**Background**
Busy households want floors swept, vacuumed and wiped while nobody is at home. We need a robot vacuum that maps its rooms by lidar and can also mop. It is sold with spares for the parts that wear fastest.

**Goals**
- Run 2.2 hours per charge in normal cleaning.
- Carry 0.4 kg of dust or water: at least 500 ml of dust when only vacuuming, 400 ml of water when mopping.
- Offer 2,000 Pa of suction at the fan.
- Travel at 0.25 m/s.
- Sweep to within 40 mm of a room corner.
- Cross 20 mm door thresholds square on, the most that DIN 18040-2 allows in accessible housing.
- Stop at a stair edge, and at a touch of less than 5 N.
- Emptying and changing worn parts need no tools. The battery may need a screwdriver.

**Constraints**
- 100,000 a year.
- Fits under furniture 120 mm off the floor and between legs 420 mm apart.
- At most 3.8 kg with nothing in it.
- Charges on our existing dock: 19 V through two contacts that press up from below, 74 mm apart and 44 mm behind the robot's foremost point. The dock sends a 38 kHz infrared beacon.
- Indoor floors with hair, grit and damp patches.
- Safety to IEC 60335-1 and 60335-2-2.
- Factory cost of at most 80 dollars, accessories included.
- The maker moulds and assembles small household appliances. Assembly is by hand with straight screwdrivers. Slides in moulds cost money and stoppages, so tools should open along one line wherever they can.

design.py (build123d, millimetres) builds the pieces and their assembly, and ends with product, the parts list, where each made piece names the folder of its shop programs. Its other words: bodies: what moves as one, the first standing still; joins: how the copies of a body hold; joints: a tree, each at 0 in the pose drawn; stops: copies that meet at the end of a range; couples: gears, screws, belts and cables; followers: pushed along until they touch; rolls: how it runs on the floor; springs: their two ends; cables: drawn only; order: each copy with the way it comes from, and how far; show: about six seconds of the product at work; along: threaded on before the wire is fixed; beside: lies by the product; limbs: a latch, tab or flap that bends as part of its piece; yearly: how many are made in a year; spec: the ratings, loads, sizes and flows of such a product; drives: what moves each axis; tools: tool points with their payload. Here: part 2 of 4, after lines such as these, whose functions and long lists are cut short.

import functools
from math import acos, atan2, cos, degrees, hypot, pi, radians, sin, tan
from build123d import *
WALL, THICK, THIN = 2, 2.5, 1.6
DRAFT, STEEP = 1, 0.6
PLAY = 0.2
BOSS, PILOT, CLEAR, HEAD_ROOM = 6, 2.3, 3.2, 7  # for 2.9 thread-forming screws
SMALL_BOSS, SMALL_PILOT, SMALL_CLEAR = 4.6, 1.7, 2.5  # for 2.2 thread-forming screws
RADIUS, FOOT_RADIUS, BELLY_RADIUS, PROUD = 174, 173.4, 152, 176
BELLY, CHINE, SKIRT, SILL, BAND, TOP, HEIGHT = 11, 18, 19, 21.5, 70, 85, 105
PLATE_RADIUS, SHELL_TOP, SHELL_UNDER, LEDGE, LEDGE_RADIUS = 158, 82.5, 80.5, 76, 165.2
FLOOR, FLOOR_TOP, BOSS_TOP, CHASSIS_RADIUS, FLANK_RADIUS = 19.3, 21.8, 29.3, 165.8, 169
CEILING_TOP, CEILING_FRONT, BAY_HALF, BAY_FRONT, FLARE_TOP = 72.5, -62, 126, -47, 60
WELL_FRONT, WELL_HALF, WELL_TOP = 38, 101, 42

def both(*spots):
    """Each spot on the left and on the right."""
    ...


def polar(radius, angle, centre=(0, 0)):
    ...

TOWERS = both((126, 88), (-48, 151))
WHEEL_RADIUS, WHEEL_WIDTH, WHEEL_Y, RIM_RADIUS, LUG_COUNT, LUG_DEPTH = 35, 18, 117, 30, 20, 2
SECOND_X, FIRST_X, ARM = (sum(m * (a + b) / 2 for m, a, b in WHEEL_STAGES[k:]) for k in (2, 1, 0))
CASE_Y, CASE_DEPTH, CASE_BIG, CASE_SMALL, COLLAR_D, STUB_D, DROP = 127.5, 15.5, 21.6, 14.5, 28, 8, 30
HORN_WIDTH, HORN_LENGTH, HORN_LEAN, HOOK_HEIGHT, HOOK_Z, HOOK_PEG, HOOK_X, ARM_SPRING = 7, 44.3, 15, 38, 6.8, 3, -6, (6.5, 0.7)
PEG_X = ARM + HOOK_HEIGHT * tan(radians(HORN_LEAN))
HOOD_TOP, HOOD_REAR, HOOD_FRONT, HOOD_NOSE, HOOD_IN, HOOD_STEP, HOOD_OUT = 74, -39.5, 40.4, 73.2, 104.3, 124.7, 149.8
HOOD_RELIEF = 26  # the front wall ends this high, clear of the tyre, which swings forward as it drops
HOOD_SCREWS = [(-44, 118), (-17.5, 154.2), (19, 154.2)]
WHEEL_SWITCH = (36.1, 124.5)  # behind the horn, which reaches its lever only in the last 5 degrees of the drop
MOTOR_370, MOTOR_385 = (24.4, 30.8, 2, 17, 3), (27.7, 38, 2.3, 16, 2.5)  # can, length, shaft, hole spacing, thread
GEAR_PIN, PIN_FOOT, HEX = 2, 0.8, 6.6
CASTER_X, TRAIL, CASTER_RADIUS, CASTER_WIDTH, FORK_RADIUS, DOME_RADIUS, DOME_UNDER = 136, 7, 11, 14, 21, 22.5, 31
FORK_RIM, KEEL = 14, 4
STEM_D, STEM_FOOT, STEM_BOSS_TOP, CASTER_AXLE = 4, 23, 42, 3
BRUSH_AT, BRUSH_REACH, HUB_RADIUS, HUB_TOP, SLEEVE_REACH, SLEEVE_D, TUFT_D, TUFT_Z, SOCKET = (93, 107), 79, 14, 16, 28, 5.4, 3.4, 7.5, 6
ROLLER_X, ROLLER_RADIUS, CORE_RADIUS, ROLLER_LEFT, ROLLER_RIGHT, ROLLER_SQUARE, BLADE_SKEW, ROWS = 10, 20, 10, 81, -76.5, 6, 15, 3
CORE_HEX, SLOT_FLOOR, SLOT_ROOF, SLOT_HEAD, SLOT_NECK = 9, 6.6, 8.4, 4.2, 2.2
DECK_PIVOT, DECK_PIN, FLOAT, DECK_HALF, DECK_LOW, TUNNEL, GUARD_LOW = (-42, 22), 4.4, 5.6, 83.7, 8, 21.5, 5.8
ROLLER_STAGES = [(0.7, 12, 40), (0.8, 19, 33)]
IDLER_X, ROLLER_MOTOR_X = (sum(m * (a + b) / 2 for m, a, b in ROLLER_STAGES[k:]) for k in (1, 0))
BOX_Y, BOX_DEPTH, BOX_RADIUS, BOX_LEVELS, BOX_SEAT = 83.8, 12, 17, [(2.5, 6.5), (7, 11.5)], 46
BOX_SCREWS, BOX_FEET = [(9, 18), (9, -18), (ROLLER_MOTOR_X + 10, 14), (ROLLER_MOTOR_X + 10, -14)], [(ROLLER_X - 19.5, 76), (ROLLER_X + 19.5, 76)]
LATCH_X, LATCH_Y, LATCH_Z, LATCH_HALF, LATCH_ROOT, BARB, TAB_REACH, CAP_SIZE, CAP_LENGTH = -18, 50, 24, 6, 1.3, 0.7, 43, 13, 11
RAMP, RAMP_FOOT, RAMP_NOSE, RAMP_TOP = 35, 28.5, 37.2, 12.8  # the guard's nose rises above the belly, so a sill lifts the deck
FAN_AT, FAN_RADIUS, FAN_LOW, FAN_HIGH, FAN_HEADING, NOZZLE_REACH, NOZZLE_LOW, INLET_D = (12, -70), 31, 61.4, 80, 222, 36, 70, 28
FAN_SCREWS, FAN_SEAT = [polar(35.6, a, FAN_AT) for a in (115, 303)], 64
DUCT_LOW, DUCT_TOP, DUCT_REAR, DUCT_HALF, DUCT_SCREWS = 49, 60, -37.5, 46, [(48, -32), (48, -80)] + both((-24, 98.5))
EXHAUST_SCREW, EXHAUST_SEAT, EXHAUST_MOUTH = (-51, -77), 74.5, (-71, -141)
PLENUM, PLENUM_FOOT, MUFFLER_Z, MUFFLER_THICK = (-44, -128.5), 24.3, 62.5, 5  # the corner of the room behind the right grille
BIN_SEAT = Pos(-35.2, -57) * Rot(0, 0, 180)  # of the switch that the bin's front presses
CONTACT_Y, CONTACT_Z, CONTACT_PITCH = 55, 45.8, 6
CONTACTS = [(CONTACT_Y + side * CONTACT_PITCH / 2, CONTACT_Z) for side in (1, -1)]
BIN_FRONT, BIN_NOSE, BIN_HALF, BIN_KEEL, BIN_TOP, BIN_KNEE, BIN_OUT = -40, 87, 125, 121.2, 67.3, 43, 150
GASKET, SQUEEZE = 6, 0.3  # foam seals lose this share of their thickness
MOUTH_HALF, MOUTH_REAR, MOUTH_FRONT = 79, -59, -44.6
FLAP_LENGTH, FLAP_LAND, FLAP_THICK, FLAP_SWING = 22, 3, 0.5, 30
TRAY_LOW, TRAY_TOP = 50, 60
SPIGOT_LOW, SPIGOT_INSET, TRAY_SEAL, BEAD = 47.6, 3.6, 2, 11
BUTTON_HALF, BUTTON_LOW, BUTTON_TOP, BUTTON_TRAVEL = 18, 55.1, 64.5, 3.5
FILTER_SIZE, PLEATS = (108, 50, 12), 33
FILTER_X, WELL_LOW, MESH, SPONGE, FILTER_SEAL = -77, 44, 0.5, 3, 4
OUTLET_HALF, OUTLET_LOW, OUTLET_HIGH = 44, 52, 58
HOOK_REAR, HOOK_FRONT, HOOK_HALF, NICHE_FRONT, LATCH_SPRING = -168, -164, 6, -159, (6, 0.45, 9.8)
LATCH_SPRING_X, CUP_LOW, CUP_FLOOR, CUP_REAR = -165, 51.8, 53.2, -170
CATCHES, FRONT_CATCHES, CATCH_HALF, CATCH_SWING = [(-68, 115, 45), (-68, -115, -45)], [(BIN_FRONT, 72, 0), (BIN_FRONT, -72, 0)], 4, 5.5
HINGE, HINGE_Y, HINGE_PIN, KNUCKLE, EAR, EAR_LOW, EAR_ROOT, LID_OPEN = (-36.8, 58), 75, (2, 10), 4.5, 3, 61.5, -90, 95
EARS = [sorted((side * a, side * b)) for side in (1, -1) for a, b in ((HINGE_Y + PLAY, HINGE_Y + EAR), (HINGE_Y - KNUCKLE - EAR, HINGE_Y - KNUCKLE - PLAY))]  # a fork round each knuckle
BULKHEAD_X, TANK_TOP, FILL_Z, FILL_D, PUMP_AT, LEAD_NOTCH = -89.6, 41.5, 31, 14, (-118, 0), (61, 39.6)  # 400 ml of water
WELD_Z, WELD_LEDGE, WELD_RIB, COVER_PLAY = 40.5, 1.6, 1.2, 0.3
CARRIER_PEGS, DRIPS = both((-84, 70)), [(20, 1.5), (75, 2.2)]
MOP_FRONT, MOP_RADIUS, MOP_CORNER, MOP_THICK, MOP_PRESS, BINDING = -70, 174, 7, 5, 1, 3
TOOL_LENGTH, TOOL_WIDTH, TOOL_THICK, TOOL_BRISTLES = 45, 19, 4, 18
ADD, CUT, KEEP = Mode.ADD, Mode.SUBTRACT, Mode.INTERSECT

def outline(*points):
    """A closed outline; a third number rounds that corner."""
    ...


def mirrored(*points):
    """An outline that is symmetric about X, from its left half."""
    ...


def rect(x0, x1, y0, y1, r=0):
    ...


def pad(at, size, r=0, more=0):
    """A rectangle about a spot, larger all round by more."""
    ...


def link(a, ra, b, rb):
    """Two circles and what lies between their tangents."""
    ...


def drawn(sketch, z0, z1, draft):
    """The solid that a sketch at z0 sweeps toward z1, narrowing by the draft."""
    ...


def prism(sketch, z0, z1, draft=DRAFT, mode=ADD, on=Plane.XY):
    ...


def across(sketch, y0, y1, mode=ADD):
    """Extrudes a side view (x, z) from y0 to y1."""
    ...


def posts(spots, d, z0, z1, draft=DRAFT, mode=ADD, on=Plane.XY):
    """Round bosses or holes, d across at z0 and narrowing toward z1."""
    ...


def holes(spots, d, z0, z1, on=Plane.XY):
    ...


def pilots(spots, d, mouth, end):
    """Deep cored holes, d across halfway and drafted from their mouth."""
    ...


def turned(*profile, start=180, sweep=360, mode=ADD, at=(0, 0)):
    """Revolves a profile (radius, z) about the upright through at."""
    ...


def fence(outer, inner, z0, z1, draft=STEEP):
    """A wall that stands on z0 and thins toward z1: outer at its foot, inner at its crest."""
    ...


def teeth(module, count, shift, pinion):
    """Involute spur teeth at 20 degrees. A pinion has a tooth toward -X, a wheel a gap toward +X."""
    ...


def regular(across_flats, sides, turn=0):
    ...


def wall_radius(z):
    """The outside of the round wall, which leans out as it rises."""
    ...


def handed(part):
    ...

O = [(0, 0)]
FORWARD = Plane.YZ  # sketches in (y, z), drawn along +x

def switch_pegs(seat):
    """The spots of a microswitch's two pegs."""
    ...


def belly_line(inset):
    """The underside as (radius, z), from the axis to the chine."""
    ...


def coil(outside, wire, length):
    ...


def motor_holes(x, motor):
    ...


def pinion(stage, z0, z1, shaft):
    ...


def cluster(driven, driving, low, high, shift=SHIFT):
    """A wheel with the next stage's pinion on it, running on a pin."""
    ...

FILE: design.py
def make_tyre():
    z0, z1 = (WHEEL_Y + s * WHEEL_WIDTH / 2 - CASE_Y for s in (-1, 1))
    mid, step = (z0 + z1) / 2, 360 / LUG_COUNT
    with BuildPart() as tyre:
        turned((RIM_RADIUS - 0.15, z0), (WHEEL_RADIUS - 0.8, z0), (WHEEL_RADIUS, z0 + 0.8), (WHEEL_RADIUS, z1 - 0.8), (WHEEL_RADIUS - 0.8, z1), (RIM_RADIUS - 0.15, z1),
               (RIM_RADIUS, mid + 1), (RIM_RADIUS + 1, mid + 1), (RIM_RADIUS + 1, mid - 1), (RIM_RADIUS, mid - 1))
        groove = mirrored((WHEEL_RADIUS + 1, 2.6), (WHEEL_RADIUS - LUG_DEPTH, 1.7))
        add([Rot(0, 0, (k + turn) * step) * drawn(groove, edge, mid, DRAFT) for edge, turn in ((z0, 0.25), (z1, 0.75)) for k in range(LUG_COUNT)], mode=CUT)
    return tyre.part


def hood_plan(inset):
    i, corner = inset, 3.6 - 0.6 * inset
    return outline((HOOD_REAR + i, HOOD_IN + i), (HOOD_FRONT - i, HOOD_IN + i), (HOOD_FRONT - i, HOOD_STEP + i), (HOOD_NOSE - i, HOOD_STEP + i),
                   (HOOD_NOSE - i, HOOD_OUT - i - corner), (HOOD_NOSE - i - corner, HOOD_OUT - i), (HOOD_REAR + i, HOOD_OUT - i))


def hood_form(inset):
    with BuildPart() as form:
        prism(hood_plan(inset), FLOOR_TOP, HOOD_TOP - inset, STEEP)
        slant = 1.4 * inset
        across(outline((HOOD_REAR - 1 + slant, 48), (-14 + slant, HOOD_TOP + 1), (HOOD_REAR - 1, HOOD_TOP + 1), (HOOD_REAR - 2, 48)), 100, 160, CUT)
    return form.part


@functools.cache
def make_left_wheel_housing():
    roof, lane, slot_end, back = HOOD_TOP - WALL, CASE_Y + HOOK_Z, PEG_X + 4.4, radians(DROP - HORN_LEAN)
    stop = ARM - (roof - WHEEL_RADIUS) * tan(back) - HORN_WIDTH / 2 / cos(back)
    with BuildPart() as hood:
        add(hood_form(0))
        for x, y in HOOD_SCREWS:
            wall = (HOOD_REAR + 1.5, y) if x < HOOD_REAR else (x, HOOD_OUT - 1.5)
            prism(link((x, y), 3.8, wall, 3.8), BOSS_TOP, BOSS_TOP + WALL, 0)
        add(hood_form(WALL), mode=CUT)
        holes(HOOD_SCREWS, CLEAR, BOSS_TOP, BOSS_TOP + WALL)
        prism(rect(0, ARM, HOOD_IN + WALL + PLAY, CASE_Y), FLOOR_TOP, HOOD_RELIEF, DRAFT, CUT)
        # bearings of the arm's trunnions, open below
        for d, y0, y1 in ((COLLAR_D + PLAY, HOOD_STEP - 1, HOOD_STEP + 3), (STUB_D + PLAY, HOOD_OUT - 3, HOOD_OUT + 1)):
            across(outline((ARM - d / 2 - 0.2, FLOOR_TOP), (ARM + d / 2 + 0.2, FLOOR_TOP), (ARM + d / 2, WHEEL_RADIUS), (ARM - d / 2, WHEEL_RADIUS)), y0, y1, CUT)
            holes([(ARM, WHEEL_RADIUS)], d, -y0, -y1, Plane.XZ)
        # slot for horn and spring, the stop of the drop, the spring's eye, pegs of the switch
        prism(outline((HOOK_X + 3.4, lane - 3.7), (stop, lane - 3.7), (stop, CASE_Y - 0.2), (slot_end, CASE_Y - 0.2), (slot_end, lane + 4.5), (HOOK_X + 3.4, lane + 4.5)), roof, HOOD_TOP, 0, CUT)
        prism(rect(stop - 2.2, stop, CASE_Y - 1, lane - 3.7), roof, roof - 3, 0)
        across(outline((stop, roof), (stop, HOOD_TOP), (stop - WALL * tan(back), HOOD_TOP)), CASE_Y - 0.2, lane - 3.7, CUT)
        holes([(HOOK_X - 0.5, lane)], 2.4, roof - 1, HOOD_TOP)
        posts(switch_pegs(Pos(*WHEEL_SWITCH)), 1.9, HOOD_TOP, HOOD_TOP + 3, 0)
        # the rib that takes the robot's weight and a kerb's knock straight over the axle; ribs that keep leads off the spring
        prism(rect(-1.1, 1.1, lane + 5.2, HOOD_OUT - 1.5), roof, WHEEL_RADIUS + CASE_BIG - 0.12, STEEP)
        for y in (108.3, 119.5):
            prism(rect(-8, 24, y - 0.8, y + 0.8), HOOD_TOP, SHELL_UNDER - 0.7)
    return hood.part


def make_right_wheel_housing():
    return handed(make_left_wheel_housing())


ARM_SPRING_LENGTH = PEG_X + (HOOK_PEG + ARM_SPRING[1]) / 2 - HOOK_X


def make_arm_spring():
    outside, wire = ARM_SPRING
    loop = (outside - wire) / 2
    with BuildPart() as spring:
        posts(O, outside, 2 * loop - wire / 2, ARM_SPRING_LENGTH - 2 * loop + wire / 2, 0)
        holes(O, outside - 2 * wire, 2 * loop + wire / 4, ARM_SPRING_LENGTH - 2 * loop - wire / 4)
        with Locations((0, 0, loop), (0, 0, ARM_SPRING_LENGTH - loop)):
            Torus(loop, wire / 2, rotation=(90, 0, 0))
        prism(regular(2 * outside, 4), 0, ARM_SPRING_LENGTH, 0, KEEP)
    return spring.part


def make_caster_fork():
    roof = DOME_UNDER - 1.5
    with BuildPart() as cheeks:  # their keels lead the roller up a sill
        for side in (1, -1):
            y = side * (CASTER_WIDTH / 2 + 1.5)
            prism(rect(-TRAIL - 5, FORK_RADIUS, y - 1.4, y + 1.4), roof - 1, KEEL, STEEP)
        turned((0, roof - 1), (FORK_RADIUS - 1.5, roof - 1, 4), (FORK_RADIUS - 1, KEEL), (0, KEEL), mode=KEEP)
        across(outline((-TRAIL, KEEL), (FORK_RADIUS, KEEL), (FORK_RADIUS, FORK_RIM), (FORK_RADIUS - 5, FORK_RIM)), -12, 12, CUT)
    with BuildPart() as fork:
        turned((0, DOME_UNDER - 0.1), (4.5, DOME_UNDER - 0.1), (4.5, roof), (FORK_RADIUS - 0.5, roof, 5), (FORK_RADIUS, FORK_RIM), (FORK_RADIUS - WALL, FORK_RIM),
               (FORK_RADIUS - WALL - 0.5, roof - WALL, 3), (4.2, roof - WALL), (4.1, STEM_FOOT), (0, STEM_FOOT))
        add(cheeks.part)
        holes([(-TRAIL, CASTER_RADIUS)], CASTER_AXLE - 0.04, -11, 11, Plane.XZ)
        holes(O, STEM_D - 0.05, STEM_FOOT, DOME_UNDER)
    return fork.part


def make_caster_roller():
    r, half = CASTER_RADIUS, CASTER_WIDTH / 2
    side = [(CASTER_AXLE / 2 + 0.1, half), (3.6, half), (3.7, 1), (r - 2.4, 1), (r - 2.3, half - 0.3), (r - 0.7, half - 0.3, 0.8)]
    with BuildPart() as roller:
        turned(*side, (r, 0), *((p[0], -p[1], *p[2:]) for p in reversed(side)))
    return roller.part


CLIP_Z, CLIP_GROOVE = STEM_BOSS_TOP + 0.2, 3.2


def make_caster_stem():
    r, top = STEM_D / 2, CLIP_Z + 2.5
    with BuildPart() as stem:  # grooved for a DIN 6799 clip
        turned((0, STEM_FOOT - 1.3), (3.4, STEM_FOOT - 1.3, 0.4), (3.4, STEM_FOOT), (r, STEM_FOOT), (r, CLIP_Z), (CLIP_GROOVE / 2, CLIP_Z), (CLIP_GROOVE / 2, CLIP_Z + 0.65), (r, CLIP_Z + 0.65),
               (r, top - 0.4), (r - 0.4, top), (0, top))
    return stem.part


# ---------------------------------------------------------------- side brushes

def arm_plane(angle):
    return Plane((0, 0, TUFT_Z), x_dir=(0, 0, 1), z_dir=polar(1, angle) + (0,))


def make_brush_hub():
    low = TUFT_Z - 3
    with BuildPart() as hub:
        turned((0, HUB_TOP), (HUB_RADIUS - 0.3, HUB_TOP, 7), (HUB_RADIUS, TUFT_Z), (HUB_RADIUS, low), (0, low))
        for a in (0, 120, 240):
            posts(O, SLEEVE_D, HUB_RADIUS - 1.5, SLEEVE_REACH, 1.5, on=arm_plane(a))
            holes(O, TUFT_D, HUB_RADIUS + 0.5, SLEEVE_REACH, arm_plane(a))
        turned((0, low), (HUB_RADIUS - WALL, low), (HUB_RADIUS - WALL - 0.3, HUB_TOP - WALL, 5), (0, HUB_TOP - WALL), mode=CUT)
        prism(regular(SOCKET + 3.6, 4), HUB_TOP - WALL, 10)
        prism(regular(SOCKET + 0.12, 4), HUB_TOP, 10, STEEP, CUT)
    return hub.part


@functools.cache
def make_tuft():
    """A bundle of nylon bristles, which fans out and sinks to the floor."""
    with BuildPart() as tuft:
        for x, z, wide, high in ((SLEEVE_REACH + 8, TUFT_Z, TUFT_D, TUFT_D), (58, 3.6, 5, 2.6), (BRUSH_REACH, 0.8, 9, 1.6)):
            with BuildSketch(Plane((x, 0, z), x_dir=(0, 1, 0), z_dir=(1, 0, 0))):
                Circle(wide / 2) if wide == high else Ellipse(wide / 2, high / 2)
        loft(ruled=True)
        posts([(0, TUFT_Z)], TUFT_D, HUB_RADIUS + 0.5, SLEEVE_REACH + 8, 0, on=FORWARD)
        for y in (-2.6, -0.9, 0.9, 2.6):
            prism(outline((BRUSH_REACH - 17, y * 0.55), (BRUSH_REACH + 1, y - 0.3), (BRUSH_REACH + 1, y + 0.3)), -1, 6, 0, CUT)
    return tuft.part


# ---------------------------------------------------------------- brush deck and roller
# Pieces of the roller's gearbox lie with X up from the roller's axis, Y forward and Z to the left.

SLANT = BIN_FRONT - BIN_KNEE  # x - z on the bin's slanted face
THROAT = SLANT + GASKET * (1 - SQUEEZE) * 2 ** 0.5  # and on the deck's
DECK_FRONT, DECK_REAR = ROLLER_X + TUNNEL + WALL, -58
RAMP_BACK = [(RAMP_FOOT - 0.7 + (z - DECK_LOW) / tan(radians(RAMP)), z) for z in (DECK_LOW, RAMP_TOP)]  # where the guard's nose lies on the deck
HOOKS = [Pos(DECK_FRONT + 1.6, side * LATCH_Y) for side in (1, -1)]
LATCHES = [Pos(LATCH_X, side * (DECK_HALF + 1.6)) * Rot(0, 0, side * 90) for side in (1, -1)]


def deck_side(inset):
    r, rear = TUNNEL + WALL - inset, -70
    with BuildSketch() as side:
        with BuildLine():
            crown, nose = polar(r, 96, (ROLLER_X, ROLLER_RADIUS)), polar(r, 2, (ROLLER_X, ROLLER_RADIUS))
            ThreePointArc(nose, polar(r, 45, (ROLLER_X, ROLLER_RADIUS)), crown)
            Polyline(crown, (rear, crown[1] + (rear - crown[0]) * tan(radians(6))), (rear, DECK_LOW), (nose[0] + 0.25, DECK_LOW), nose)
        make_face()
    return side.sketch


def make_deck():
    with BuildPart() as room:
        across(deck_side(WALL), -90, 90)
        prism(rect(DECK_REAR + 2.8, 50, WALL - DECK_HALF, DECK_HALF - WALL), DECK_LOW, 50, STEEP, KEEP)
    with BuildPart() as deck:
        across(deck_side(0), -90, 90)
        prism(rect(DECK_REAR, 50, -DECK_HALF, DECK_HALF), DECK_LOW, 50, STEEP, KEEP)
        across(outline((THROAT, 0), (THROAT + 60, 60), (-80, 60), (-80, 0)), -90, 90, CUT)
        posts(BOX_FEET, BOSS + 0.8, ROLLER_RADIUS, BOX_SEAT, STEEP)
        add(room.part, mode=CUT)
        pilots(BOX_FEET, PILOT - 0.1, BOX_SEAT, 25)
        # trunnions, stop tab, ledges for the guard's hooks and latches
        x, z = DECK_PIVOT
        for side in (1, -1):
            posts([DECK_PIVOT], DECK_PIN, -side * (DECK_HALF - 1), -side * (WELL_HALF + THICK - 0.1), 0, on=Plane.XZ)
            prism(outline((x - 3.4, side * (DECK_HALF - 1)), (x + 14, side * (DECK_HALF - 1)), (x + 4.5, side * (WELL_HALF - 0.2)), (x - 3.4, side * (WELL_HALF - 0.2))), z, z + 1.5, 0)
        add([place * drawn(rect(-2.7, 0, -LATCH_HALF - 1, LATCH_HALF + 1), DECK_LOW, LATCH_Z, STEEP) for place in HOOKS + LATCHES])
        for s in (1, -1):  # cheeks beside the latches keep the guard from sliding off its hooks
            add([place * drawn(pad((-0.7, s * (LATCH_HALF + 0.85)), (3.8, 1.4)), DECK_LOW, LATCH_Z - 4, STEEP) for place in LATCHES])
        across(outline(*RAMP_BACK, (TAB_REACH, RAMP_TOP), (TAB_REACH, DECK_LOW)), -90, 90, CUT)
        prism(rect(DECK_FRONT - 1, TAB_REACH, -8, 8), BELLY + WALL, BELLY + 2 * WALL, 0)
        # notches for the drive hub and the bearing cap
        for half, y0, y1 in ((7.5, DECK_HALF - 3, DECK_HALF + 1), (CAP_SIZE / 2 + 0.1, -DECK_HALF - 1, 3 - DECK_HALF)):
            across(outline((ROLLER_X - half - 0.2, DECK_LOW), (ROLLER_X + half + 0.2, DECK_LOW), (ROLLER_X + half, ROLLER_RADIUS + half), (ROLLER_X - half, ROLLER_RADIUS + half)), y0, y1, CUT)
    return deck.part


CAP_END = ROLLER_RIGHT - 0.5 - CAP_LENGTH
GUARD_WINDOW = (ROLLER_X - 17.5, ROLLER_X + 17.5)


def barb_window(half):
    """Through it the mould forms a barb."""
    return rect(-BARB - 0.8, 0.12, -half, half)


def make_guard():
    """Two hooks hold its nose. Squeezing the two side latches together lets its tail down, and the hooks then slide off."""
    top, front, left = DECK_LOW, RAMP_BACK[0][0], DECK_HALF - 0.4
    with BuildPart() as guard:
        prism(outline((DECK_REAR, left), (front, left), (front, -DECK_HALF), (ROLLER_X + 10, CAP_END - 2.4), (ROLLER_X - 10, CAP_END - 2.4), (ROLLER_X - 16, -DECK_HALF), (DECK_REAR, -DECK_HALF)),
              GUARD_LOW, top, 0)
        nose = RAMP_NOSE, GUARD_LOW + (RAMP_NOSE - RAMP_FOOT) * tan(radians(RAMP))
        across(outline((front, GUARD_LOW), (RAMP_FOOT, GUARD_LOW), nose, (RAMP_NOSE, RAMP_TOP), *reversed(RAMP_BACK)), -DECK_HALF, left)
        half = DECK_HALF - WALL - 0.5
        prism(rect(DECK_REAR + 3.2, GUARD_WINDOW[0] - 9, 1.8 - half, half - 1.8), GUARD_LOW, top, 0, CUT)
        prism(rect(*GUARD_WINDOW, ROLLER_RIGHT - 0.5, half - 1.8, 2), GUARD_LOW, top, 0, CUT)
        # the ramp up to the bin's mouth
        with BuildPart() as ramp:
            across(outline((DECK_REAR + 3.4, 20.5), (DECK_REAR + 3.4, GUARD_LOW), (GUARD_WINDOW[0] - 5, GUARD_LOW), (GUARD_WINDOW[0] - 5, top)), -half, half)
            prism(rect(DECK_REAR + 3.4, 0, -half, half), GUARD_LOW, 25, STEEP, KEEP)
            with BuildPart() as under:
                across(outline((DECK_REAR, 19.4), (DECK_REAR, GUARD_LOW), (GUARD_WINDOW[0] - 9, GUARD_LOW), (GUARD_WINDOW[0] - 9, top - 0.9)), -half, half)
                prism(rect(DECK_REAR - 5, 0, 1.8 - half, half - 1.8), GUARD_LOW, 25, STEEP, KEEP)
            add(under.part, mode=CUT)
        add(ramp.part)
        # seat and end stop of the bearing cap
        prism(rect(ROLLER_X - 5, ROLLER_X + 5, 0.2 - DECK_HALF, WALL - DECK_HALF), top, ROLLER_RADIUS - CAP_SIZE / 2 - 0.1)
        prism(rect(ROLLER_X - 6, ROLLER_X + 6, CAP_END - 2.2, CAP_END - 0.1), top, ROLLER_RADIUS, STEEP)
        add([place * drawn(rect(-3, LATCH_ROOT, -LATCH_HALF - 3, LATCH_HALF + 3), GUARD_LOW, top, 0) for place in LATCHES])
        add([place * drawn(barb_window(LATCH_HALF), GUARD_LOW, RAMP_TOP, 0) for place in HOOKS + LATCHES], mode=CUT)
        add([place * latch_arm(RAMP_TOP, LATCH_Z + 0.05, LATCH_HALF, 0) for place in HOOKS] + [place * squeeze_latch(LATCH_Z + 0.05) for place in LATCHES])
    return guard.part


def squeeze_latch(catch):
    """An arm with a square barb toward -x, and a lever that hangs from its tip. About 5 N on the lever's foot tips the barb off its ledge."""
    tip, nose = catch + 2.6, -BARB - PLAY
    with BuildPart() as latch:
        across(outline((0.12, GUARD_LOW), (0.12, DECK_LOW), (-0.05, catch), (nose, catch), (nose, catch + 0.8), (0.2, tip), (6.9, tip, 2), (7.6, GUARD_LOW), (5.8, GUARD_LOW), (5.1, tip - THIN, 0.6),
                       (LATCH_ROOT + 0.2, tip - THIN, 0.6), (LATCH_ROOT, DECK_LOW), (LATCH_ROOT, GUARD_LOW)), -10, 10)
        prism(rect(-2, 8, -LATCH_HALF, LATCH_HALF), GUARD_LOW, tip, STEEP, KEEP)
    return latch.part


def latch_arm(root, catch, half, slope):
    """A springy arm on z = root at x = 0. Its barb points to -x and catches at that height: square, or on a slope that lets go at a firm pull."""
    way = 1 if catch > root else -1
    tip, nose, rise = catch + 2.6 * way, -BARB - PLAY, way * tan(radians(slope))
    with BuildPart() as arm:
        across(outline((0.12, root), (0, catch - PLAY * rise), (nose, catch + BARB * rise), (nose, catch + 0.8 * way), (0.2, tip), (1, tip), (1.2, root)), -10, 10)
        prism(rect(-2, 2, -half, half), root, tip, STEEP, KEEP)
    return arm.part


LIP = [(0, 0), (-6, 0), (-6, -1.2), (-2.2, -1.2), (1.2, -5), (2.3, -4.4)]
LIP_LENGTH = 150


def make_guard_lip():
    with BuildPart() as lip:
        prism(outline(*LIP), 0, LIP_LENGTH, 0)
    return lip.part


def box_plan(inset=0):
    return link((0, 0), BOX_RADIUS - 0.6 - inset, (ROLLER_MOTOR_X - 3, 0), BOX_RADIUS + 0.6 - inset)


def make_roller_gear_case():
    seat = BOX_SEAT - ROLLER_RADIUS
    with BuildPart() as case:
        prism(box_plan(), 0, BOX_DEPTH, STEEP)
        prism(box_plan(1.65), BOX_DEPTH, WALL, STEEP, CUT)
        posts(BOX_SCREWS, SMALL_BOSS + 0.3, 0, BOX_DEPTH, STEEP)
        pilots(BOX_SCREWS, SMALL_PILOT - 0.05, BOX_DEPTH, WALL + 1)
        for x, y in BOX_FEET:  # forked feet that stand on the deck
            at, reach = x - ROLLER_X, y - BOX_Y
            prism(rect(seat - 2, seat + 4, *sorted((at * 0.83, at * 1.24))), 0, WALL, 0)
            for s in (1, -1):
                prism(rect(seat - 0.08, seat + WALL + 0.08, *sorted((at + s * CLEAR / 2, at + s * 4.4))), 0, reach - 4, STEEP)
            prism(rect(seat - 0.08, seat + WALL + 0.08, at - 4.4, at + 4.4), 0, reach + CLEAR / 2, STEEP)
        posts(O, 14.6, 0, -1.8, 0)
        holes(O, 11.6 + PLAY, -2, WALL)
        posts([(IDLER_X, 0)], 5.5, WALL, BOX_LEVELS[0][0] - PLAY)
        holes([(IDLER_X, 0)], GEAR_PIN + 0.05, PIN_FOOT, BOX_DEPTH)
        holes([(ROLLER_MOTOR_X, 0)], 10.2, 0, WALL)
        holes(motor_holes(ROLLER_MOTOR_X, MOTOR_385), 2.7, 0, WALL)
    return case.part


def make_roller_gear_cover():
    top = BOX_DEPTH + 1.8
    with BuildPart() as cover:
        prism(box_plan(0.15), BOX_DEPTH, top, 0)
        posts(BOX_SCREWS, SMALL_BOSS + 0.3, BOX_DEPTH, top, 0)
        posts([(IDLER_X, 0), (0, 0)], 9, BOX_DEPTH, BOX_LEVELS[1][1] + PLAY, 0)
        posts(O, 8, top, top + 1.5)
        posts([(IDLER_X, 0)], 8, top, top + 2.1)
        holes(O, 4 + PLAY, 0, top + 0.4)
        holes([(IDLER_X, 0)], GEAR_PIN + 0.05, 0, top + 1.1)
        holes(BOX_SCREWS, SMALL_CLEAR, BOX_DEPTH, top)
    return cover.part


def make_roller_pinion():
    return pinion(ROLLER_STAGES[0], BOX_LEVELS[0][0] + 0.2, BOX_LEVELS[0][1] + 0.4, MOTOR_385[2])


def make_roller_idler():
    return cluster(*ROLLER_STAGES, *BOX_LEVELS, shift=0)


def make_roller_gear():
    (module, _, count), (low, high) = ROLLER_STAGES[1], BOX_LEVELS[1]
    with BuildPart() as gear:
        prism(teeth(module, count, 0, False), low, high, 0)
        turned((4, high), (4.1, low + WALL), (10.3, low + WALL), (10.4, high), mode=CUT)
        turned((0, -2.2), (5.5, -2.2), (5.8, -1.9), (5.8, WALL + PLAY), (6.1, WALL + PLAY), (6.15, low), (3, low), (3, high), (2, high), (2, high + 2.4), (0, high + 2.4))
        prism(regular(ROLLER_SQUARE + 0.4, 4, 45), -2.2, low, STEEP, CUT)
        posts(O, 2, low, high + 1, mode=CUT)
    return gear.part


ROLLER_LENGTH, DRIVE_END, HAIR_GUARD, SPIGOT = ROLLER_LEFT - ROLLER_RIGHT, 4.6, 14, 10
CORE_END = ROLLER_LENGTH - 4.4


def tee(play):
    """The left half of a T slot that opens toward +X, or of the foot that slides in it."""
    neck, head = SLOT_NECK / 2 - play, SLOT_HEAD / 2 - play
    return (CORE_RADIUS + 0.2, neck), (SLOT_ROOF - play, neck), (SLOT_ROOF - play, head), (SLOT_FLOOR + play, head)


def make_roller_core():
    """An extruded profile along Z from the idle end. Its T slots hold blades and bristles; they run straight"""
    with BuildPart() as core:
        posts(O, 2 * CORE_RADIUS, WALL, CORE_END, 0)
        prism(regular(CORE_HEX, 6), WALL, CORE_END, 0, CUT)
        add([Rot(0, 0, 180 * k / ROWS) * drawn(mirrored(*tee(0)), WALL, CORE_END, 0) for k in range(2 * ROWS)], mode=CUT)
    return core.part


def make_roller_plug():
    """It shuts the slots at the idle end, and carries the 684 bearing."""
    with BuildPart() as plug:
        turned((0, -5.5), (1.7, -5.5), (2.02, -5.2), (2.02, -1), (2.7, -1), (2.7, 0), (HAIR_GUARD, 0), (HAIR_GUARD, WALL), (0, WALL))
        prism(regular(CORE_HEX - 0.06, 6), WALL, WALL + SPIGOT, STEEP)
        turned((0, -3), (0.9, -3), (1, WALL), (2.6, WALL), (2.75, WALL + SPIGOT), (0, WALL + SPIGOT), mode=CUT)
    return plug.part


def make_drive_plug():
    """It shuts the slots at the drive end, and leads the torque from its square to the core's hexagon."""
    end = ROLLER_LENGTH
    with BuildPart() as plug:
        turned((0, CORE_END), (HAIR_GUARD, CORE_END), (HAIR_GUARD, CORE_END + WALL), (5.1, CORE_END + WALL), (5, end), (0, end))
        prism(regular(ROLLER_SQUARE, 4, 45), end, end + DRIVE_END, STEEP)
        prism(regular(CORE_HEX - 0.06, 6), CORE_END, CORE_END - SPIGOT, STEEP)
        turned((0, CORE_END - SPIGOT), (2.75, CORE_END - SPIGOT), (2.55, end - WALL), (1.5, end - WALL), (1.4, end + DRIVE_END - 1.5), (0, end + DRIVE_END - 1.5), mode=CUT)
    return plug.part


def make_bearing_cap():
    with BuildPart() as cap:  # seat of the 684 bearing
        prism(regular(CAP_SIZE, 4), -0.5, -0.5 - CAP_LENGTH, STEEP)
        turned((0, -0.5), (4.8, -0.5), (4.48, -1), (4.48, -5), (3.9, -5), (3.8, 1.5 - CAP_LENGTH), (0, 1.5 - CAP_LENGTH), mode=CUT)
    return cap.part


ROW_START, ROW_LENGTH, ROW_PLAY = WALL + PLAY, CORE_END - WALL - 2 * PLAY, 0.1


def skewed(section):
    """A solid along the roller, through section(tip) at both ends and halfway; the tip winds round the roller."""
    with BuildPart() as row:
        for k in (-1, 0, 1):
            with BuildSketch(Plane.XY.offset(ROW_LENGTH * (k + 1) / 2)):
                add(section(polar(ROLLER_RADIUS + 0.6, BLADE_SKEW * k)))
        loft()
    return row.part


def make_roller_blade():
    """Its edge is bent back 0.6 by the floor, and meets it from one end to the other."""
    root, half = tee(ROW_PLAY)[0]
    with BuildPart() as blade:
        prism(mirrored(*tee(ROW_PLAY)), 0, ROW_LENGTH, 0)
        add(skewed(lambda tip: outline((root, -half), (tip[0], tip[1] - 0.6), (tip[0], tip[1] + 0.6), (root, half))))
    return blade.part


def make_bristle_row():
    with BuildPart() as row:
        prism(mirrored((ROLLER_RADIUS - 0.1, 1.9), *tee(ROW_PLAY)), 0, ROW_LENGTH, 0)
    return row.part


def frame(outer, inner, thickness):
    with BuildPart() as foam:
        prism(pad((0, 0), outer, 1), 0, thickness, 0)
        prism(pad((0, 0), inner, 1), 0, thickness, 0, CUT)
    return foam.part


MOUTH_GASKET = ((29.5, 2 * DECK_HALF), (29.5 - 2 * GASKET, 2 * DECK_HALF - 2 * GASKET), GASKET)  # thick enough to follow the float of the deck
OUTLET_GASKET = ((2 * DUCT_HALF + 6, 16), (2 * OUTLET_HALF - 2, 6), 4)


def make_mouth_gasket():
    return frame(*MOUTH_GASKET)

# ---------------------------------------------------------------- air path

def make_outlet_gasket():
    return frame(*OUTLET_GASKET)


def make_fan_gasket():
    with BuildPart() as foam:
        posts(O, INLET_D + 12, 0, 2, 0)
        holes(O, INLET_D, 0, 2)
    return foam.part


def duct_plan(inset, rear=DUCT_REAR):
    i = inset
    return outline((rear, DUCT_HALF - i), (rear, i - DUCT_HALF), (-30 + 0.5 * i, i - DUCT_HALF), (-8 + 0.7 * i, -94 + i, 12), (36 - i, -94 + i, 16), (36 - i, -25 - 0.4 * i, 10), (-24 - 0.4 * i, DUCT_HALF - i))


def make_duct():
    """It carries the fan, and stands on four towers by arms of channel section."""
    top, floor = DUCT_TOP - THIN, DUCT_LOW + THIN
    arms = [((x, y), (30, y) if x > 0 else (x, y / 3)) for x, y in DUCT_SCREWS]
    with BuildPart() as duct:
        for side in (1, -1):  # shelves for the tank's socket and the bin's switch
            prism(rect(DUCT_REAR + 0.5, DUCT_REAR + 10, *sorted((side * (DUCT_HALF - 1), side * (CONTACT_Y + 9)))), DUCT_LOW, floor, 0)
        for screw, root in arms:
            fence(link(screw, 5, root, 5), link(screw, 5 - THIN, root, 5 - THIN), DUCT_LOW, top - PLAY)
            prism(link(screw, 4, root, 4), DUCT_LOW, floor, 0)
        prism(duct_plan(0), DUCT_LOW, top, STEEP)
        prism(duct_plan(THIN, DUCT_REAR - 2), top, floor, STEEP, CUT)
        prism(rect(-28, -6, -0.7, 0.7), floor, top, STEEP)
        posts(switch_pegs(BIN_SEAT), 1.9, floor, floor + 3, 0)
        holes(DUCT_SCREWS, CLEAR, DUCT_LOW, top)
    return duct.part


def make_duct_lid():
    low = DUCT_TOP - THIN
    with BuildPart() as lid:
        prism(duct_plan(THIN + 0.1, DUCT_REAR + 0.2), low, low - 1, 0)
        prism(duct_plan(THIN + 1.2, DUCT_REAR - 2), low, low - 1, 0, CUT)
        prism(duct_plan(0.1), low, DUCT_TOP, 0)
        prism(link(FAN_SCREWS[1], 3.6, FAN_AT, 12), low, DUCT_TOP, 0)
        posts(FAN_SCREWS, BOSS + 0.3, DUCT_TOP, FAN_SEAT)
        posts(FAN_SCREWS, BOSS + 0.3, low, low - 3)
        pilots(FAN_SCREWS, PILOT, FAN_SEAT, low - 2)
        holes([FAN_AT], INLET_D, low, DUCT_TOP)
    return lid.part


def nozzle_point(along, offset):
    return polar(offset, FAN_HEADING - 90, polar(along, FAN_HEADING, FAN_AT))


def make_exhaust_duct():
    """From the fan's nozzle over the plenum's walls to the room above the muffler; the top shell is its roof."""
    x, y = EXHAUST_MOUTH

    def plan(i, past):
        corner, mouth = 0.4 * i, [(x + i, y + i)] if past else [(x, -130), (x + 3, -130), (PLENUM[0], y + 3), (PLENUM[0], y)]
        return outline(nozzle_point(NOZZLE_REACH + PLAY - past, i), nozzle_point(NOZZLE_REACH + PLAY - past, FAN_RADIUS - i), (-60.5 + i, -93.6 - corner), (-60.5 + i, -116.5 - corner),
                       (x + i, -127 - corner), *mouth, (-40 - corner, y + i), (-26 - i, -127 + corner), (-26 - i, -104.2 + corner))
    with BuildPart() as duct:
        prism(plan(0, 0), NOZZLE_LOW, SHELL_UNDER, STEEP)
        prism(link(EXHAUST_SCREW, 4, (EXHAUST_SCREW[0] + 3.6, EXHAUST_SCREW[1] - 4), 4), EXHAUST_SEAT - WALL, EXHAUST_SEAT, 0)
        prism(plan(1.5, 2), SHELL_UNDER, NOZZLE_LOW + 1.5, STEEP, CUT)
        holes([EXHAUST_SCREW], CLEAR, EXHAUST_SEAT - WALL, EXHAUST_SEAT)
    return duct.part


def make_muffler():
    """It fills the plenum from wall to wall above the vents, so all the air goes through it."""
    with BuildPart() as foam:
        with BuildSketch():
            Circle(wall_radius(MUFFLER_Z) - WALL - 0.1)
            add(rect(-109, PLENUM[0] + 0.45, -190, PLENUM[1] + 0.45), mode=KEEP)
        extrude(amount=MUFFLER_THICK)
        holes(TOWERS[-1:], 11.2, 0, MUFFLER_THICK)
    return foam.part


# ---------------------------------------------------------------- bin, tank and accessories

def bin_plan(inset, half=BIN_HALF):
    """The bin from above, running past its round back."""
    flare = BIN_FRONT + BIN_NOSE - inset * 2 ** 0.5
    return mirrored((BIN_FRONT - inset, flare - BIN_FRONT + inset), (flare - half + inset, half - inset), (-190, half - inset))


def bin_outline(inset, niche=None):
    """The outline at the bin's top; niche leaves the release button's room out."""
    with BuildSketch() as sketch:
        add(bin_plan(inset))
        Circle(wall_radius(BIN_TOP) - inset, mode=KEEP)
        if niche is not None:
            add(rect(-190, NICHE_FRONT + niche, -BUTTON_HALF - 2 - niche, BUTTON_HALF + 2 + niche), mode=CUT)
    return sketch.sketch


def bin_form(inset):
    with BuildPart() as form:
        prism(bin_plan(inset), BIN_TOP, BELLY - 1, STEEP)
        turned(*belly_line(inset), (wall_radius(BIN_TOP) - inset, BIN_TOP), (0, BIN_TOP), start=0, mode=KEEP)
        slant = SLANT - inset * 2 ** 0.5
        across(outline((slant, 0), (0, 0), (0, -slant)), -140, 140, CUT)
        for side in (1, -1):  # the steps that ride on the rails
            prism(rect(-190, 0, *sorted((side * (BIN_KEEL - inset - 0.2), side * 140))), 5, SILL + 0.1 + inset, STEEP, CUT)
    return form.part


def container(catches):
    """What bin and tank have in common."""
    with BuildPart() as ribs:  # they carry the tray
        for side in (1, -1):
            prism(rect(-82, -80.2, *sorted((side * 117.5, side * 130))), BELLY, SPIGOT_LOW, STEEP)
            prism(rect(-48, -30, side * 82.6 - 0.9, side * 82.6 + 0.9), 30, SPIGOT_LOW, STEEP)
        add(bin_form(1), mode=KEEP)
    with BuildPart() as box:
        add(bin_form(0))
        turned((172.5, 44.5), (PROUD, 45.5), (PROUD, 47.5), (172.5, 47.5), start=174, sweep=12)  # finger ledge
        for x, y, heading in catches:  # beads for the lid's catches
            add(Pos(x, y) * Rot(0, 0, heading) * drawn(rect(-1, 0.82, -6, 6), BIN_TOP, BIN_TOP - BEAD, STEEP))
        add(bin_form(WALL), mode=CUT)
        add(ribs.part)
        prism(rect(MOUTH_REAR, MOUTH_FRONT, -MOUTH_HALF, MOUTH_HALF, 2), BIN_KNEE + 2, 20, 0, CUT)
        prism(rect(-180, -169, -BUTTON_HALF - 0.5, BUTTON_HALF + 0.5), BIN_TOP, BUTTON_LOW - BUTTON_TRAVEL - 0.3, DRAFT, CUT)
        prism(rect(-OUTLET_HALF, OUTLET_HALF, OUTLET_LOW, OUTLET_HIGH, 1.5), BIN_FRONT + 1, BIN_FRONT - 3.5, 0, CUT, FORWARD)
    return box.part


def make_bin():
    with BuildPart() as box:
        add(container(CATCHES))
        for y0, y1 in EARS:  # notches for the lid's ears, and the knuckles between them
            prism(rect(BIN_FRONT - 3, BIN_FRONT + 1, y0 - 0.15, y1 + 0.15), BIN_TOP, EAR_LOW - PLAY, STEEP, CUT)
        for side in (1, -1):
            prism(rect(BIN_FRONT - 1, HINGE[0] + 2.6, *sorted((side * (HINGE_Y - KNUCKLE), side * HINGE_Y))), BIN_TOP, HINGE[1] - 2.6, STEEP)
        holes([HINGE], HINGE_PIN[0] - 0.04, -90, 90, Plane.XZ)
        with BuildPart() as ribs:
            for a in (165, 195):
                add(Rot(0, 0, a) * drawn(rect(166, 180, -0.9, 0.9), BELLY, SPIGOT_LOW, STEEP))
            add(bin_form(1), mode=KEEP)
        add(ribs.part)
    return box.part


def water_plan(more):
    """The water chamber at the ledge, larger all round by more."""
    wall = WALL + WELD_LEDGE - more
    half = BIN_HALF - (BIN_TOP - WELD_Z) * tan(radians(STEEP)) - wall
    with BuildSketch() as sketch:
        Circle(wall_radius(WELD_Z) - wall)
        add(rect(-190, BULKHEAD_X - WALL + more, -half, half), mode=KEEP)
    return sketch.sketch


def make_tank():
    with BuildPart() as tank:
        add(container(CATCHES + FRONT_CATCHES))
        with BuildPart() as inside:  # the water chamber's wall, whose crest is one level ledge for the cover's weld
            prism(rect(-190, BULKHEAD_X + 0.3, -130, 130), BELLY, WELD_Z, STEEP)
            add(bin_form(1), mode=KEEP)
            prism(water_plan(0), WELD_Z, BELLY, STEEP, CUT)
        add(inside.part)
        # notch in which the pump's leads are potted, filling hole, sockets of the carrier, outlet, holes behind the contacts
        prism(rect(BULKHEAD_X - 3, BULKHEAD_X + 1, LEAD_NOTCH[0] - 1.3, LEAD_NOTCH[0] + 1.3), WELD_Z, LEAD_NOTCH[1] - 0.8, 0, CUT)
        holes([(0, FILL_Z)], FILL_D, -180, -168, FORWARD)
        posts(CARRIER_PEGS, 9, BELLY + WALL, BELLY + 5)
        holes(CARRIER_PEGS, 5, BELLY, BELLY + 3)
        holes([PUMP_AT], 3, BELLY, BELLY + WALL)
        holes(CONTACTS, 2, BIN_FRONT + 1, BIN_FRONT - 3.5, FORWARD)
    return tank.part


def make_dust_flap():
    """Hangs behind the mouth by its glued edge, and lifts in the air stream."""
    with BuildPart() as flap:
        prism(rect(-FLAP_LENGTH, FLAP_LAND, -MOUTH_HALF - 1.5, MOUTH_HALF + 1.5, 1), 0, FLAP_THICK, 0)
    return flap.part


def make_tank_cover():
    """A hot plate welds the rib round its edge to the tank's ledge; drawn as welded."""
    edge = WELD_LEDGE - COVER_PLAY
    with BuildPart() as cover:
        prism(water_plan(edge), WELD_Z, TANK_TOP + WALL, 0)
        prism(water_plan(edge - WELD_RIB), WELD_Z, TANK_TOP, 0, CUT)
        posts(both((-150, 55)), 4, TANK_TOP + WALL, TRAY_LOW)
    return cover.part


def make_tank_plug():
    """The hole squeezes its skirt by 15 % and a barb keeps it in. Its pinhole lets air in as the pump draws, and is too fine to let water out."""
    r, wall = FILL_D / 2 + 0.3, WALL + WELD_LEDGE
    with BuildPart() as plug:
        turned((0.4, 0), (r - 2, 0), (r - 1.9, -wall - 3), (r - 0.7, -wall - 3), (r + 0.2, -wall - 0.8), (r, -wall - 0.4), (r, 0), (r + 2.3, 0), (r + 2.3, THIN), (0.4, THIN))
        prism(link((r, 0), 3, (r + 7, 0), 3), 0, THIN, 0)
    return plug.part


FILTER_PLAN = (FILTER_SIZE[1], FILTER_SIZE[0])
FILTER_INSIDE = tuple(size - 2 * FILTER_SEAL for size in FILTER_PLAN)
FILTER_Z = WELL_LOW + THIN + MESH + SPONGE
SEAL_LEDGE = FILTER_Z - FILTER_SEAL * (1 - SQUEEZE)


def make_tray():
    floor, at = TRAY_LOW + THIN, (FILTER_X, 0)
    with BuildPart() as tray:
        prism(bin_outline(2.4), TRAY_LOW, floor, 0)
        fence(bin_outline(2.4, 1.8), bin_outline(3.9, 3.3), floor, TRAY_TOP)
        fence(bin_outline(SPIGOT_INSET), bin_outline(SPIGOT_INSET + 1.3), TRAY_LOW, SPIGOT_LOW, 0)  # it carries the seal
        prism(rect(-46, -38, -OUTLET_HALF - 1, OUTLET_HALF + 1), TRAY_TOP, floor, DRAFT, CUT)
        prism(pad((-125, 0), (THIN, 50)), floor, TRAY_TOP, STEEP)  # the grip that lifts it out with its filters
        # the filter's well and its grid
        prism(pad(at, FILTER_PLAN, 1.5, 1.8), TRAY_LOW, WELL_LOW, STEEP)
        prism(pad(at, FILTER_PLAN, 1.5, 1.8), TRAY_LOW, TRAY_LOW + 7, STEEP)
        prism(pad(at, FILTER_PLAN, 0, 0.15), TRAY_LOW + 7, SEAL_LEDGE, STEEP, CUT)
        prism(pad(at, FILTER_INSIDE, 1), SEAL_LEDGE, WELL_LOW + THIN, 0, CUT)
        add([drawn(pad((FILTER_X + 10.5 * s, 25 * (k - 1.5)), (19, 23), 1), WELL_LOW, WELL_LOW + THIN, 0) for s in (1, -1) for k in range(4)], mode=CUT)
    return tray.part


def make_tray_seal():
    """Between the tray's spigot and the wall, so that no dust goes round the filter."""
    with BuildPart() as seal:
        fence(bin_outline(SPIGOT_INSET - TRAY_SEAL), bin_outline(SPIGOT_INSET), TRAY_LOW, TRAY_LOW - TRAY_SEAL, 0)
    return seal.part


def make_filter_seal():
    return frame(FILTER_PLAN, FILTER_INSIDE, FILTER_SEAL)


def cup_plan(more, rear):
    return rect(rear, NICHE_FRONT + more, -BUTTON_HALF - 2 - more, BUTTON_HALF + 2 + more)


def lid_form(catches, lap_front):
    """What the lids have in common. They lie on the rim on the filter's clean side, where the fan's suction draws them shut."""
    top = BIN_TOP + WALL
    with BuildPart() as lid:
        fence(bin_outline(2.2, 1.8), bin_outline(3.7, 3.3), BIN_TOP, TRAY_TOP + 0.1)
        prism(rect(lap_front, 10, -130, 130), TRAY_TOP, BIN_TOP, -STEEP, CUT)
        prism(cup_plan(0.25, CUP_REAR + 1), BIN_TOP, BIN_TOP - 1.2, 0)  # the tongue that locates the latch cup for its weld
        prism(cup_plan(-0.95, CUP_REAR), BIN_TOP, BIN_TOP - 1.2, 0, CUT)
        prism(bin_outline(0), BIN_TOP, top, 0)
        turned((172, BUTTON_TOP), (173.9, BUTTON_TOP), (173.9, BIN_TOP), (172, BIN_TOP), start=174.2, sweep=11.6)
        prism(rect(HOOK_REAR - PLAY, HOOK_FRONT + PLAY, -HOOK_HALF - PLAY, HOOK_HALF + PLAY), BIN_TOP, top, 0, CUT)
        for x, y, heading in catches:
            place = Pos(x, y) * Rot(0, 0, heading) * Pos(0.9, 0)
            add(place * drawn(rect(-2, 1.4, -6.5, 6.5), BIN_TOP, top, 0))
            add(place * drawn(barb_window(CATCH_HALF), BIN_TOP, top, 0), mode=CUT)
            add(place * latch_arm(BIN_TOP, BIN_TOP - BEAD - 0.1, CATCH_HALF, 30))
        for side in (1, -1):  # ribs that hold the filter down
            y = side * (FILTER_SIZE[0] / 2 - 0.8)
            prism(rect(FILTER_X - 22, FILTER_X + 22, y - 0.7, y + 0.7), BIN_TOP, FILTER_Z + FILTER_SIZE[2])
    return lid.part


def make_bin_lid():
    """Hinged at the front. Its ears run back through the bin's wall as ribs."""
    top, (x, z) = BIN_TOP + WALL, HINGE
    gap = x - BIN_FRONT + (BIN_TOP - z + EAR) * tan(radians(STEEP))
    heel = (gap + EAR * cos(radians(LID_OPEN))) / sin(radians(LID_OPEN))  # it meets the bin's front when the lid stands open, past its dead centre
    with BuildPart() as ears:
        for ear in EARS:
            prism(rect(EAR_ROOT - 1, x + 5, *ear), BIN_TOP, z - EAR, STEEP)
        across(outline((x - EAR + 0.13, z - EAR, EAR - 0.2), (x + heel, z - EAR), (x + heel + 0.13, BIN_TOP), (EAR_ROOT, BIN_TOP), (EAR_ROOT, BIN_TOP - 1), (BIN_FRONT - 2 * WALL, EAR_LOW), (x - EAR, EAR_LOW)),
               -90, 90, KEEP)
        holes([HINGE], HINGE_PIN[0] + PLAY, -90, 90, Plane.XZ)
    with BuildPart() as lid:
        add(lid_form(CATCHES, -82))  # the lap ends where it would swing into the wall
        for ear in EARS:
            prism(rect(BIN_FRONT - 1, x + heel + 0.13, *ear), BIN_TOP, top, 0)
        add(ears.part)
    return lid.part


def make_tank_lid():
    """The tank's front has no knuckles, so its lid lifts off; a pull of about 16 N cams a pair of catches off their beads."""
    return lid_form(CATCHES + FRONT_CATCHES, BIN_FRONT)


def make_latch_cup():
    """Welded under the lid, it guides the release button and shuts it in with its spring."""
    with BuildPart() as cup:
        prism(cup_plan(THIN, CUP_REAR), CUP_LOW, BIN_TOP, STEEP)
        prism(cup_plan(0.3, CUP_REAR - 2), BIN_TOP, CUP_FLOOR, STEEP, CUT)
        posts([(LATCH_SPRING_X, 0)], 3.6, CUP_FLOOR, CUP_FLOOR + 3, 0)
    return cup.part


def make_release_button():
    def plan(i):
        with BuildSketch() as sketch:
            add(rect(-190, -165, i - BUTTON_HALF, BUTTON_HALF - i))
            Circle(PROUD - i, mode=KEEP)
            add(rect(-170.4 + i, NICHE_FRONT - 0.1 - i, i - BUTTON_HALF - 1.8, BUTTON_HALF + 1.8 - i))
        return sketch.sketch
    with BuildPart() as button:
        prism(plan(0), BUTTON_LOW, BUTTON_TOP, STEEP)
        prism(plan(1.5), BUTTON_LOW, BUTTON_TOP - 1.5, STEEP, CUT)
        prism(rect(CUP_REAR - 0.6, 0, -30, 30), BUTTON_LOW, CUP_FLOOR + BUTTON_TRAVEL, 0, CUT)  # this edge stops on the cup's floor
        with BuildPart() as hook:
            prism(rect(HOOK_REAR, HOOK_FRONT, -HOOK_HALF, HOOK_HALF), BUTTON_TOP, CEILING_TOP - 0.2, STEEP)
            across(outline((HOOK_FRONT + 0.3, BAND - 0.8), (HOOK_FRONT + 0.3, CEILING_TOP), (HOOK_REAR + 0.6, CEILING_TOP)), -10, 10, CUT)
        add(hook.part)
        posts([(LATCH_SPRING_X, 0)], 3, BUTTON_TOP - 1.5, BUTTON_TOP - 4.3, 0)
    return button.part


def make_latch_spring():
    return coil(*LATCH_SPRING)


def make_filter_frame():
    length, _, height = FILTER_SIZE
    with BuildPart() as filter_frame:
        prism(pad((0, 0), FILTER_SIZE), height, 0, STEEP)
        prism(pad((0, 0), FILTER_SIZE, 0, -1.7), height, 0, STEEP, CUT)
        prism(mirrored((1 - length / 2, 7), (-length / 2 - 5, 4.5, 1.5)), height - 1.2, height, 0)
    return filter_frame.part


def make_pleats():
    """The pleated medium with its two glue beads."""
    length, width, height = FILTER_SIZE[0] - 3.6, FILTER_SIZE[1] - 3.6, FILTER_SIZE[2] - 0.6
    zigzag = [(length * (k / (2 * PLEATS) - 0.5), 1.5 + (height - 1.5) * (k % 2)) for k in range(2 * PLEATS + 1)]
    with BuildPart() as pleats:
        with BuildSketch() as wave:
            Polygon(*zigzag, *((x, max(z - 5, 0)) for x, z in reversed(zigzag)), align=None)
        across(wave.sketch, -width / 2, width / 2)
        for side in (1, -1):
            prism(rect(-length / 2, length / 2, side * 12.5 - 1, side * 12.5 + 1), height - 3, height + 0.1, 0)
    return pleats.part


def sheet(thickness):
    with BuildPart() as layer:
        prism(pad((0, 0), FILTER_INSIDE, 1, -0.1), 0, thickness, 0)
    return layer.part


def make_sponge():
    return sheet(SPONGE)


def make_prefilter():
    return sheet(MESH)


def mop_plan(inset):
    with BuildSketch() as sketch:
        Circle(MOP_RADIUS - inset)
        add(rect(-190, MOP_FRONT - inset, -190, 190), mode=KEEP)
        fillet(sketch.vertices().group_by(Axis.X)[-1], MOP_CORNER - inset)
    return sketch.sketch


def make_mop_pad():
    with BuildPart() as cloth:
        prism(mop_plan(BINDING), 0, MOP_THICK, 0)
    return cloth.part


def make_mop_binding():
    with BuildPart() as tape:
        prism(mop_plan(0), 0, MOP_THICK, 0)
        prism(mop_plan(BINDING), 0, MOP_THICK, 0, CUT)
    return tape.part


PAD_TOP = MOP_THICK - MOP_PRESS  # on the robot the floor presses the pad up by so much
CARRIER_Z, TAPE_SIZE, TAPE_THICK = PAD_TOP, (20, 140), 0.5
TAPES = [(-131, 0)] + both((MOP_FRONT - BINDING - TAPE_SIZE[0] / 2, 71))  # two hold the pad's leading edge
SEAM, HEM = (-125, 224), (MOP_FRONT - 6, 300)  # x and length of the two rows of stitches


def make_mop_carrier():
    top = CARRIER_Z + THICK
    with BuildPart() as carrier:
        prism(mop_plan(1), CARRIER_Z, top, 0)
        for side in (1, -1):  # ribbed skids ahead of the pad's corners
            prism(outline(*((x, side * y, *r) for x, y, *r in ((MOP_FRONT - 8, 131), (MOP_FRONT + 8, 133, 2), (MOP_FRONT + 7, 158, 3), (MOP_FRONT - 9, 154)))), CARRIER_Z, top, 0)
            for y in (137, 145, 153):
                prism(rect(MOP_FRONT + 0.5, MOP_FRONT + 6, side * y - 0.8, side * y + 0.8), CARRIER_Z, CARRIER_Z - 2, 5)
        for at in TAPES:  # the tapes lie sunk, so the carrier presses the whole pad
            prism(pad(at, TAPE_SIZE, 0, PLAY), CARRIER_Z, CARRIER_Z + 2 * TAPE_THICK, 0, CUT)
        # the water channel, whose rim is welded to the tank; drip holes; pegs that locate it
        fence(link((PUMP_AT[0], -80), 4.6, (PUMP_AT[0], 80), 4.6), link((PUMP_AT[0], -80), 3, (PUMP_AT[0], 80), 3), top, BELLY)
        for y, d in DRIPS:
            holes(both((PUMP_AT[0], y)), d, CARRIER_Z, top)
        posts(CARRIER_PEGS, 7, top, BELLY)
        posts(CARRIER_PEGS, 5 - PLAY, BELLY, BELLY + 2.8, 0)
        posts(CARRIER_PEGS, 2.6, CARRIER_Z, BELLY + 1.5, mode=CUT)
    return carrier.part


def stitches(x, length):
    with BuildPart() as seam:
        prism(pad((x, 0), (1.4, length), 0.6), -0.4, 0, 0)
    return seam.part


def make_mop_seam():
    return stitches(*SEAM)


def make_mop_hem():
    return stitches(*HEM)


def make_tape():
    with BuildPart() as tape:
        prism(pad((0, 0), TAPE_SIZE), 0, TAPE_THICK, 0)
    return tape.part


TOOL_SLOT = [(-1, 2.5), (16, 3.6), (16, 4.6), (-1, 7)]


def make_tool_handle():
    half = TOOL_WIDTH / 2
    with BuildPart() as handle:
        prism(outline((0, -half, 9), (TOOL_LENGTH, -half), (TOOL_LENGTH, half), (0, half, 1.5)), 0, TOOL_THICK)
        prism(outline(*TOOL_SLOT), TOOL_THICK, 0, DRAFT, CUT)
        holes([(19, 5.5), (23, 0.5)], 2.6, 0, TOOL_THICK)
        prism(rect(TOOL_LENGTH - 6, TOOL_LENGTH, 1.5 - half, half - 1.5), 1, TOOL_THICK - 1, 0, CUT)
    return handle.part


def make_tool_bristles():
    half = TOOL_WIDTH / 2 - 1.5
    with BuildPart() as bristles:
        prism(rect(TOOL_LENGTH - 6, TOOL_LENGTH + TOOL_BRISTLES, -half, half), 1, TOOL_THICK - 1, 0)
        for k in range(-2, 3):
            prism(rect(TOOL_LENGTH + 1, TOOL_LENGTH + TOOL_BRISTLES, 2.7 * k - 0.2, 2.7 * k + 0.2), 0, TOOL_THICK, 0, CUT)
    return bristles.part


# ---------------------------------------------------------------- bought parts

def pan_screw(d, length, head, height, point):
    with BuildPart() as screw:
        tip = (0.1 * d, -length), (d / 2, 0.8 * d - length)
        turned((0, -length), *(tip if point else ((0.38 * d, -length), (d / 2, 0.12 * d - length))), (d / 2, 0), (head / 2, 0), (head / 2, 0.5 * height), (0.32 * head, height), (0, height))
        for size in ((0.5 * head, 0.12 * head), (0.12 * head, 0.5 * head)):
            prism(pad((0, 0), size), height, 0.45 * height, 0, CUT)
    return screw.part


def make_screw():
    return pan_screw(2.9, 9.5, 5.5, 2.4, True)


def make_small_screw():
    return pan_screw(2.2, 9.5, 4.2, 1.8, True)


def make_wheel_motor_screw():
    return pan_screw(3, 5, 5.6, 2.4, False)


def make_roller_motor_screw():
    return pan_screw(2.5, 5, 5, 2.1, False)


def dowel(d, length):
    with BuildPart() as pin:
        turned((0, 0), (0.4 * d, 0), (d / 2, 0.1 * d), (d / 2, length - 0.1 * d), (0.4 * d, length), (0, length))
    return pin.part


def ring(bore, outside, width):
    return coil(outside, (outside - bore) / 2, width)


def make_clip():
    with BuildPart() as clip:
        posts(O, 7, 0, 0.6, 0)
        holes(O, CLIP_GROOVE, 0, 0.6)
        prism(mirrored((4, 2), (0, 1.35)), 0, 0.6, 0, CUT)
    return clip.part


def motor_can(motor, nose):
    """A brushed motor behind its face at z = 0, with two tapped holes on Y and two tags at the back."""
    d, length, shaft, _, thread = motor
    with BuildPart() as can:
        turned((0, 1.5), (nose / 2, 1.5), (nose / 2, 0), (d / 2, 0, 0.8), (d / 2, -length), (0, -length))
        turned((0, -3.5), (d / 2 - 3, -3.5), (d / 2 - 3, 5 - length), (0, 5 - length), mode=CUT)
        holes(O, shaft + 0.06, -length, 1.5)
        holes(motor_holes(0, motor), thread, -3.6, 0)
        for side in (1, -1):
            prism(pad((0, side * (d / 2 - 2.5)), (2, 0.5)), -length, -length - 4, 0)
    return can.part


def motor_rotor(motor, reach, tail):
    d, length, shaft = motor[:3]
    with BuildPart() as rotor:
        turned((0, reach), (shaft / 2, reach), (shaft / 2, -3.7), (d / 2 - 3.4, -3.7), (d / 2 - 3.4, 9.5 - length), (3, 9.5 - length), (3, 5.2 - length), (shaft / 2, 5.2 - length), (shaft / 2, -length - tail), (0, -length - tail))
    return rotor.part


def make_wheel_motor():
    length = MOTOR_370[1]
    with BuildPart() as motor:
        add(motor_can(MOTOR_370, 6.4))
        posts(O, 23, -length - 1.5, -length - 2.7, 0)  # Hall board
        holes(O, 4, -length - 1, -length - 3)
        prism(pad((9.2, 0), (2, 4)), -length - 2.7, -length - 6, 0)
    return motor.part


def make_wheel_rotor():
    length = MOTOR_370[1]
    with BuildPart() as rotor:
        add(motor_rotor(MOTOR_370, 6.5, 4))
        posts(O, 14, -length - 3.5, -length - 6.5, 0)  # eight-pole magnet
    return rotor.part


MOTOR_PLUG = MOTOR_385[1] + 9.7  # behind the roller motor's face


def make_roller_motor():
    length = MOTOR_385[1]
    with BuildPart() as motor:
        add(motor_can(MOTOR_385, 10))
        posts(O, 26, -length - 1.5, -length - 2.7, 0)  # suppressor board
        prism(pad((0, 0), (6, 8)), -length - 2.7, -MOTOR_PLUG, 0)  # its keyed socket, with the lead's plug
    return motor.part


def make_roller_rotor():
    return motor_rotor(MOTOR_385, 7.5, 0.5)
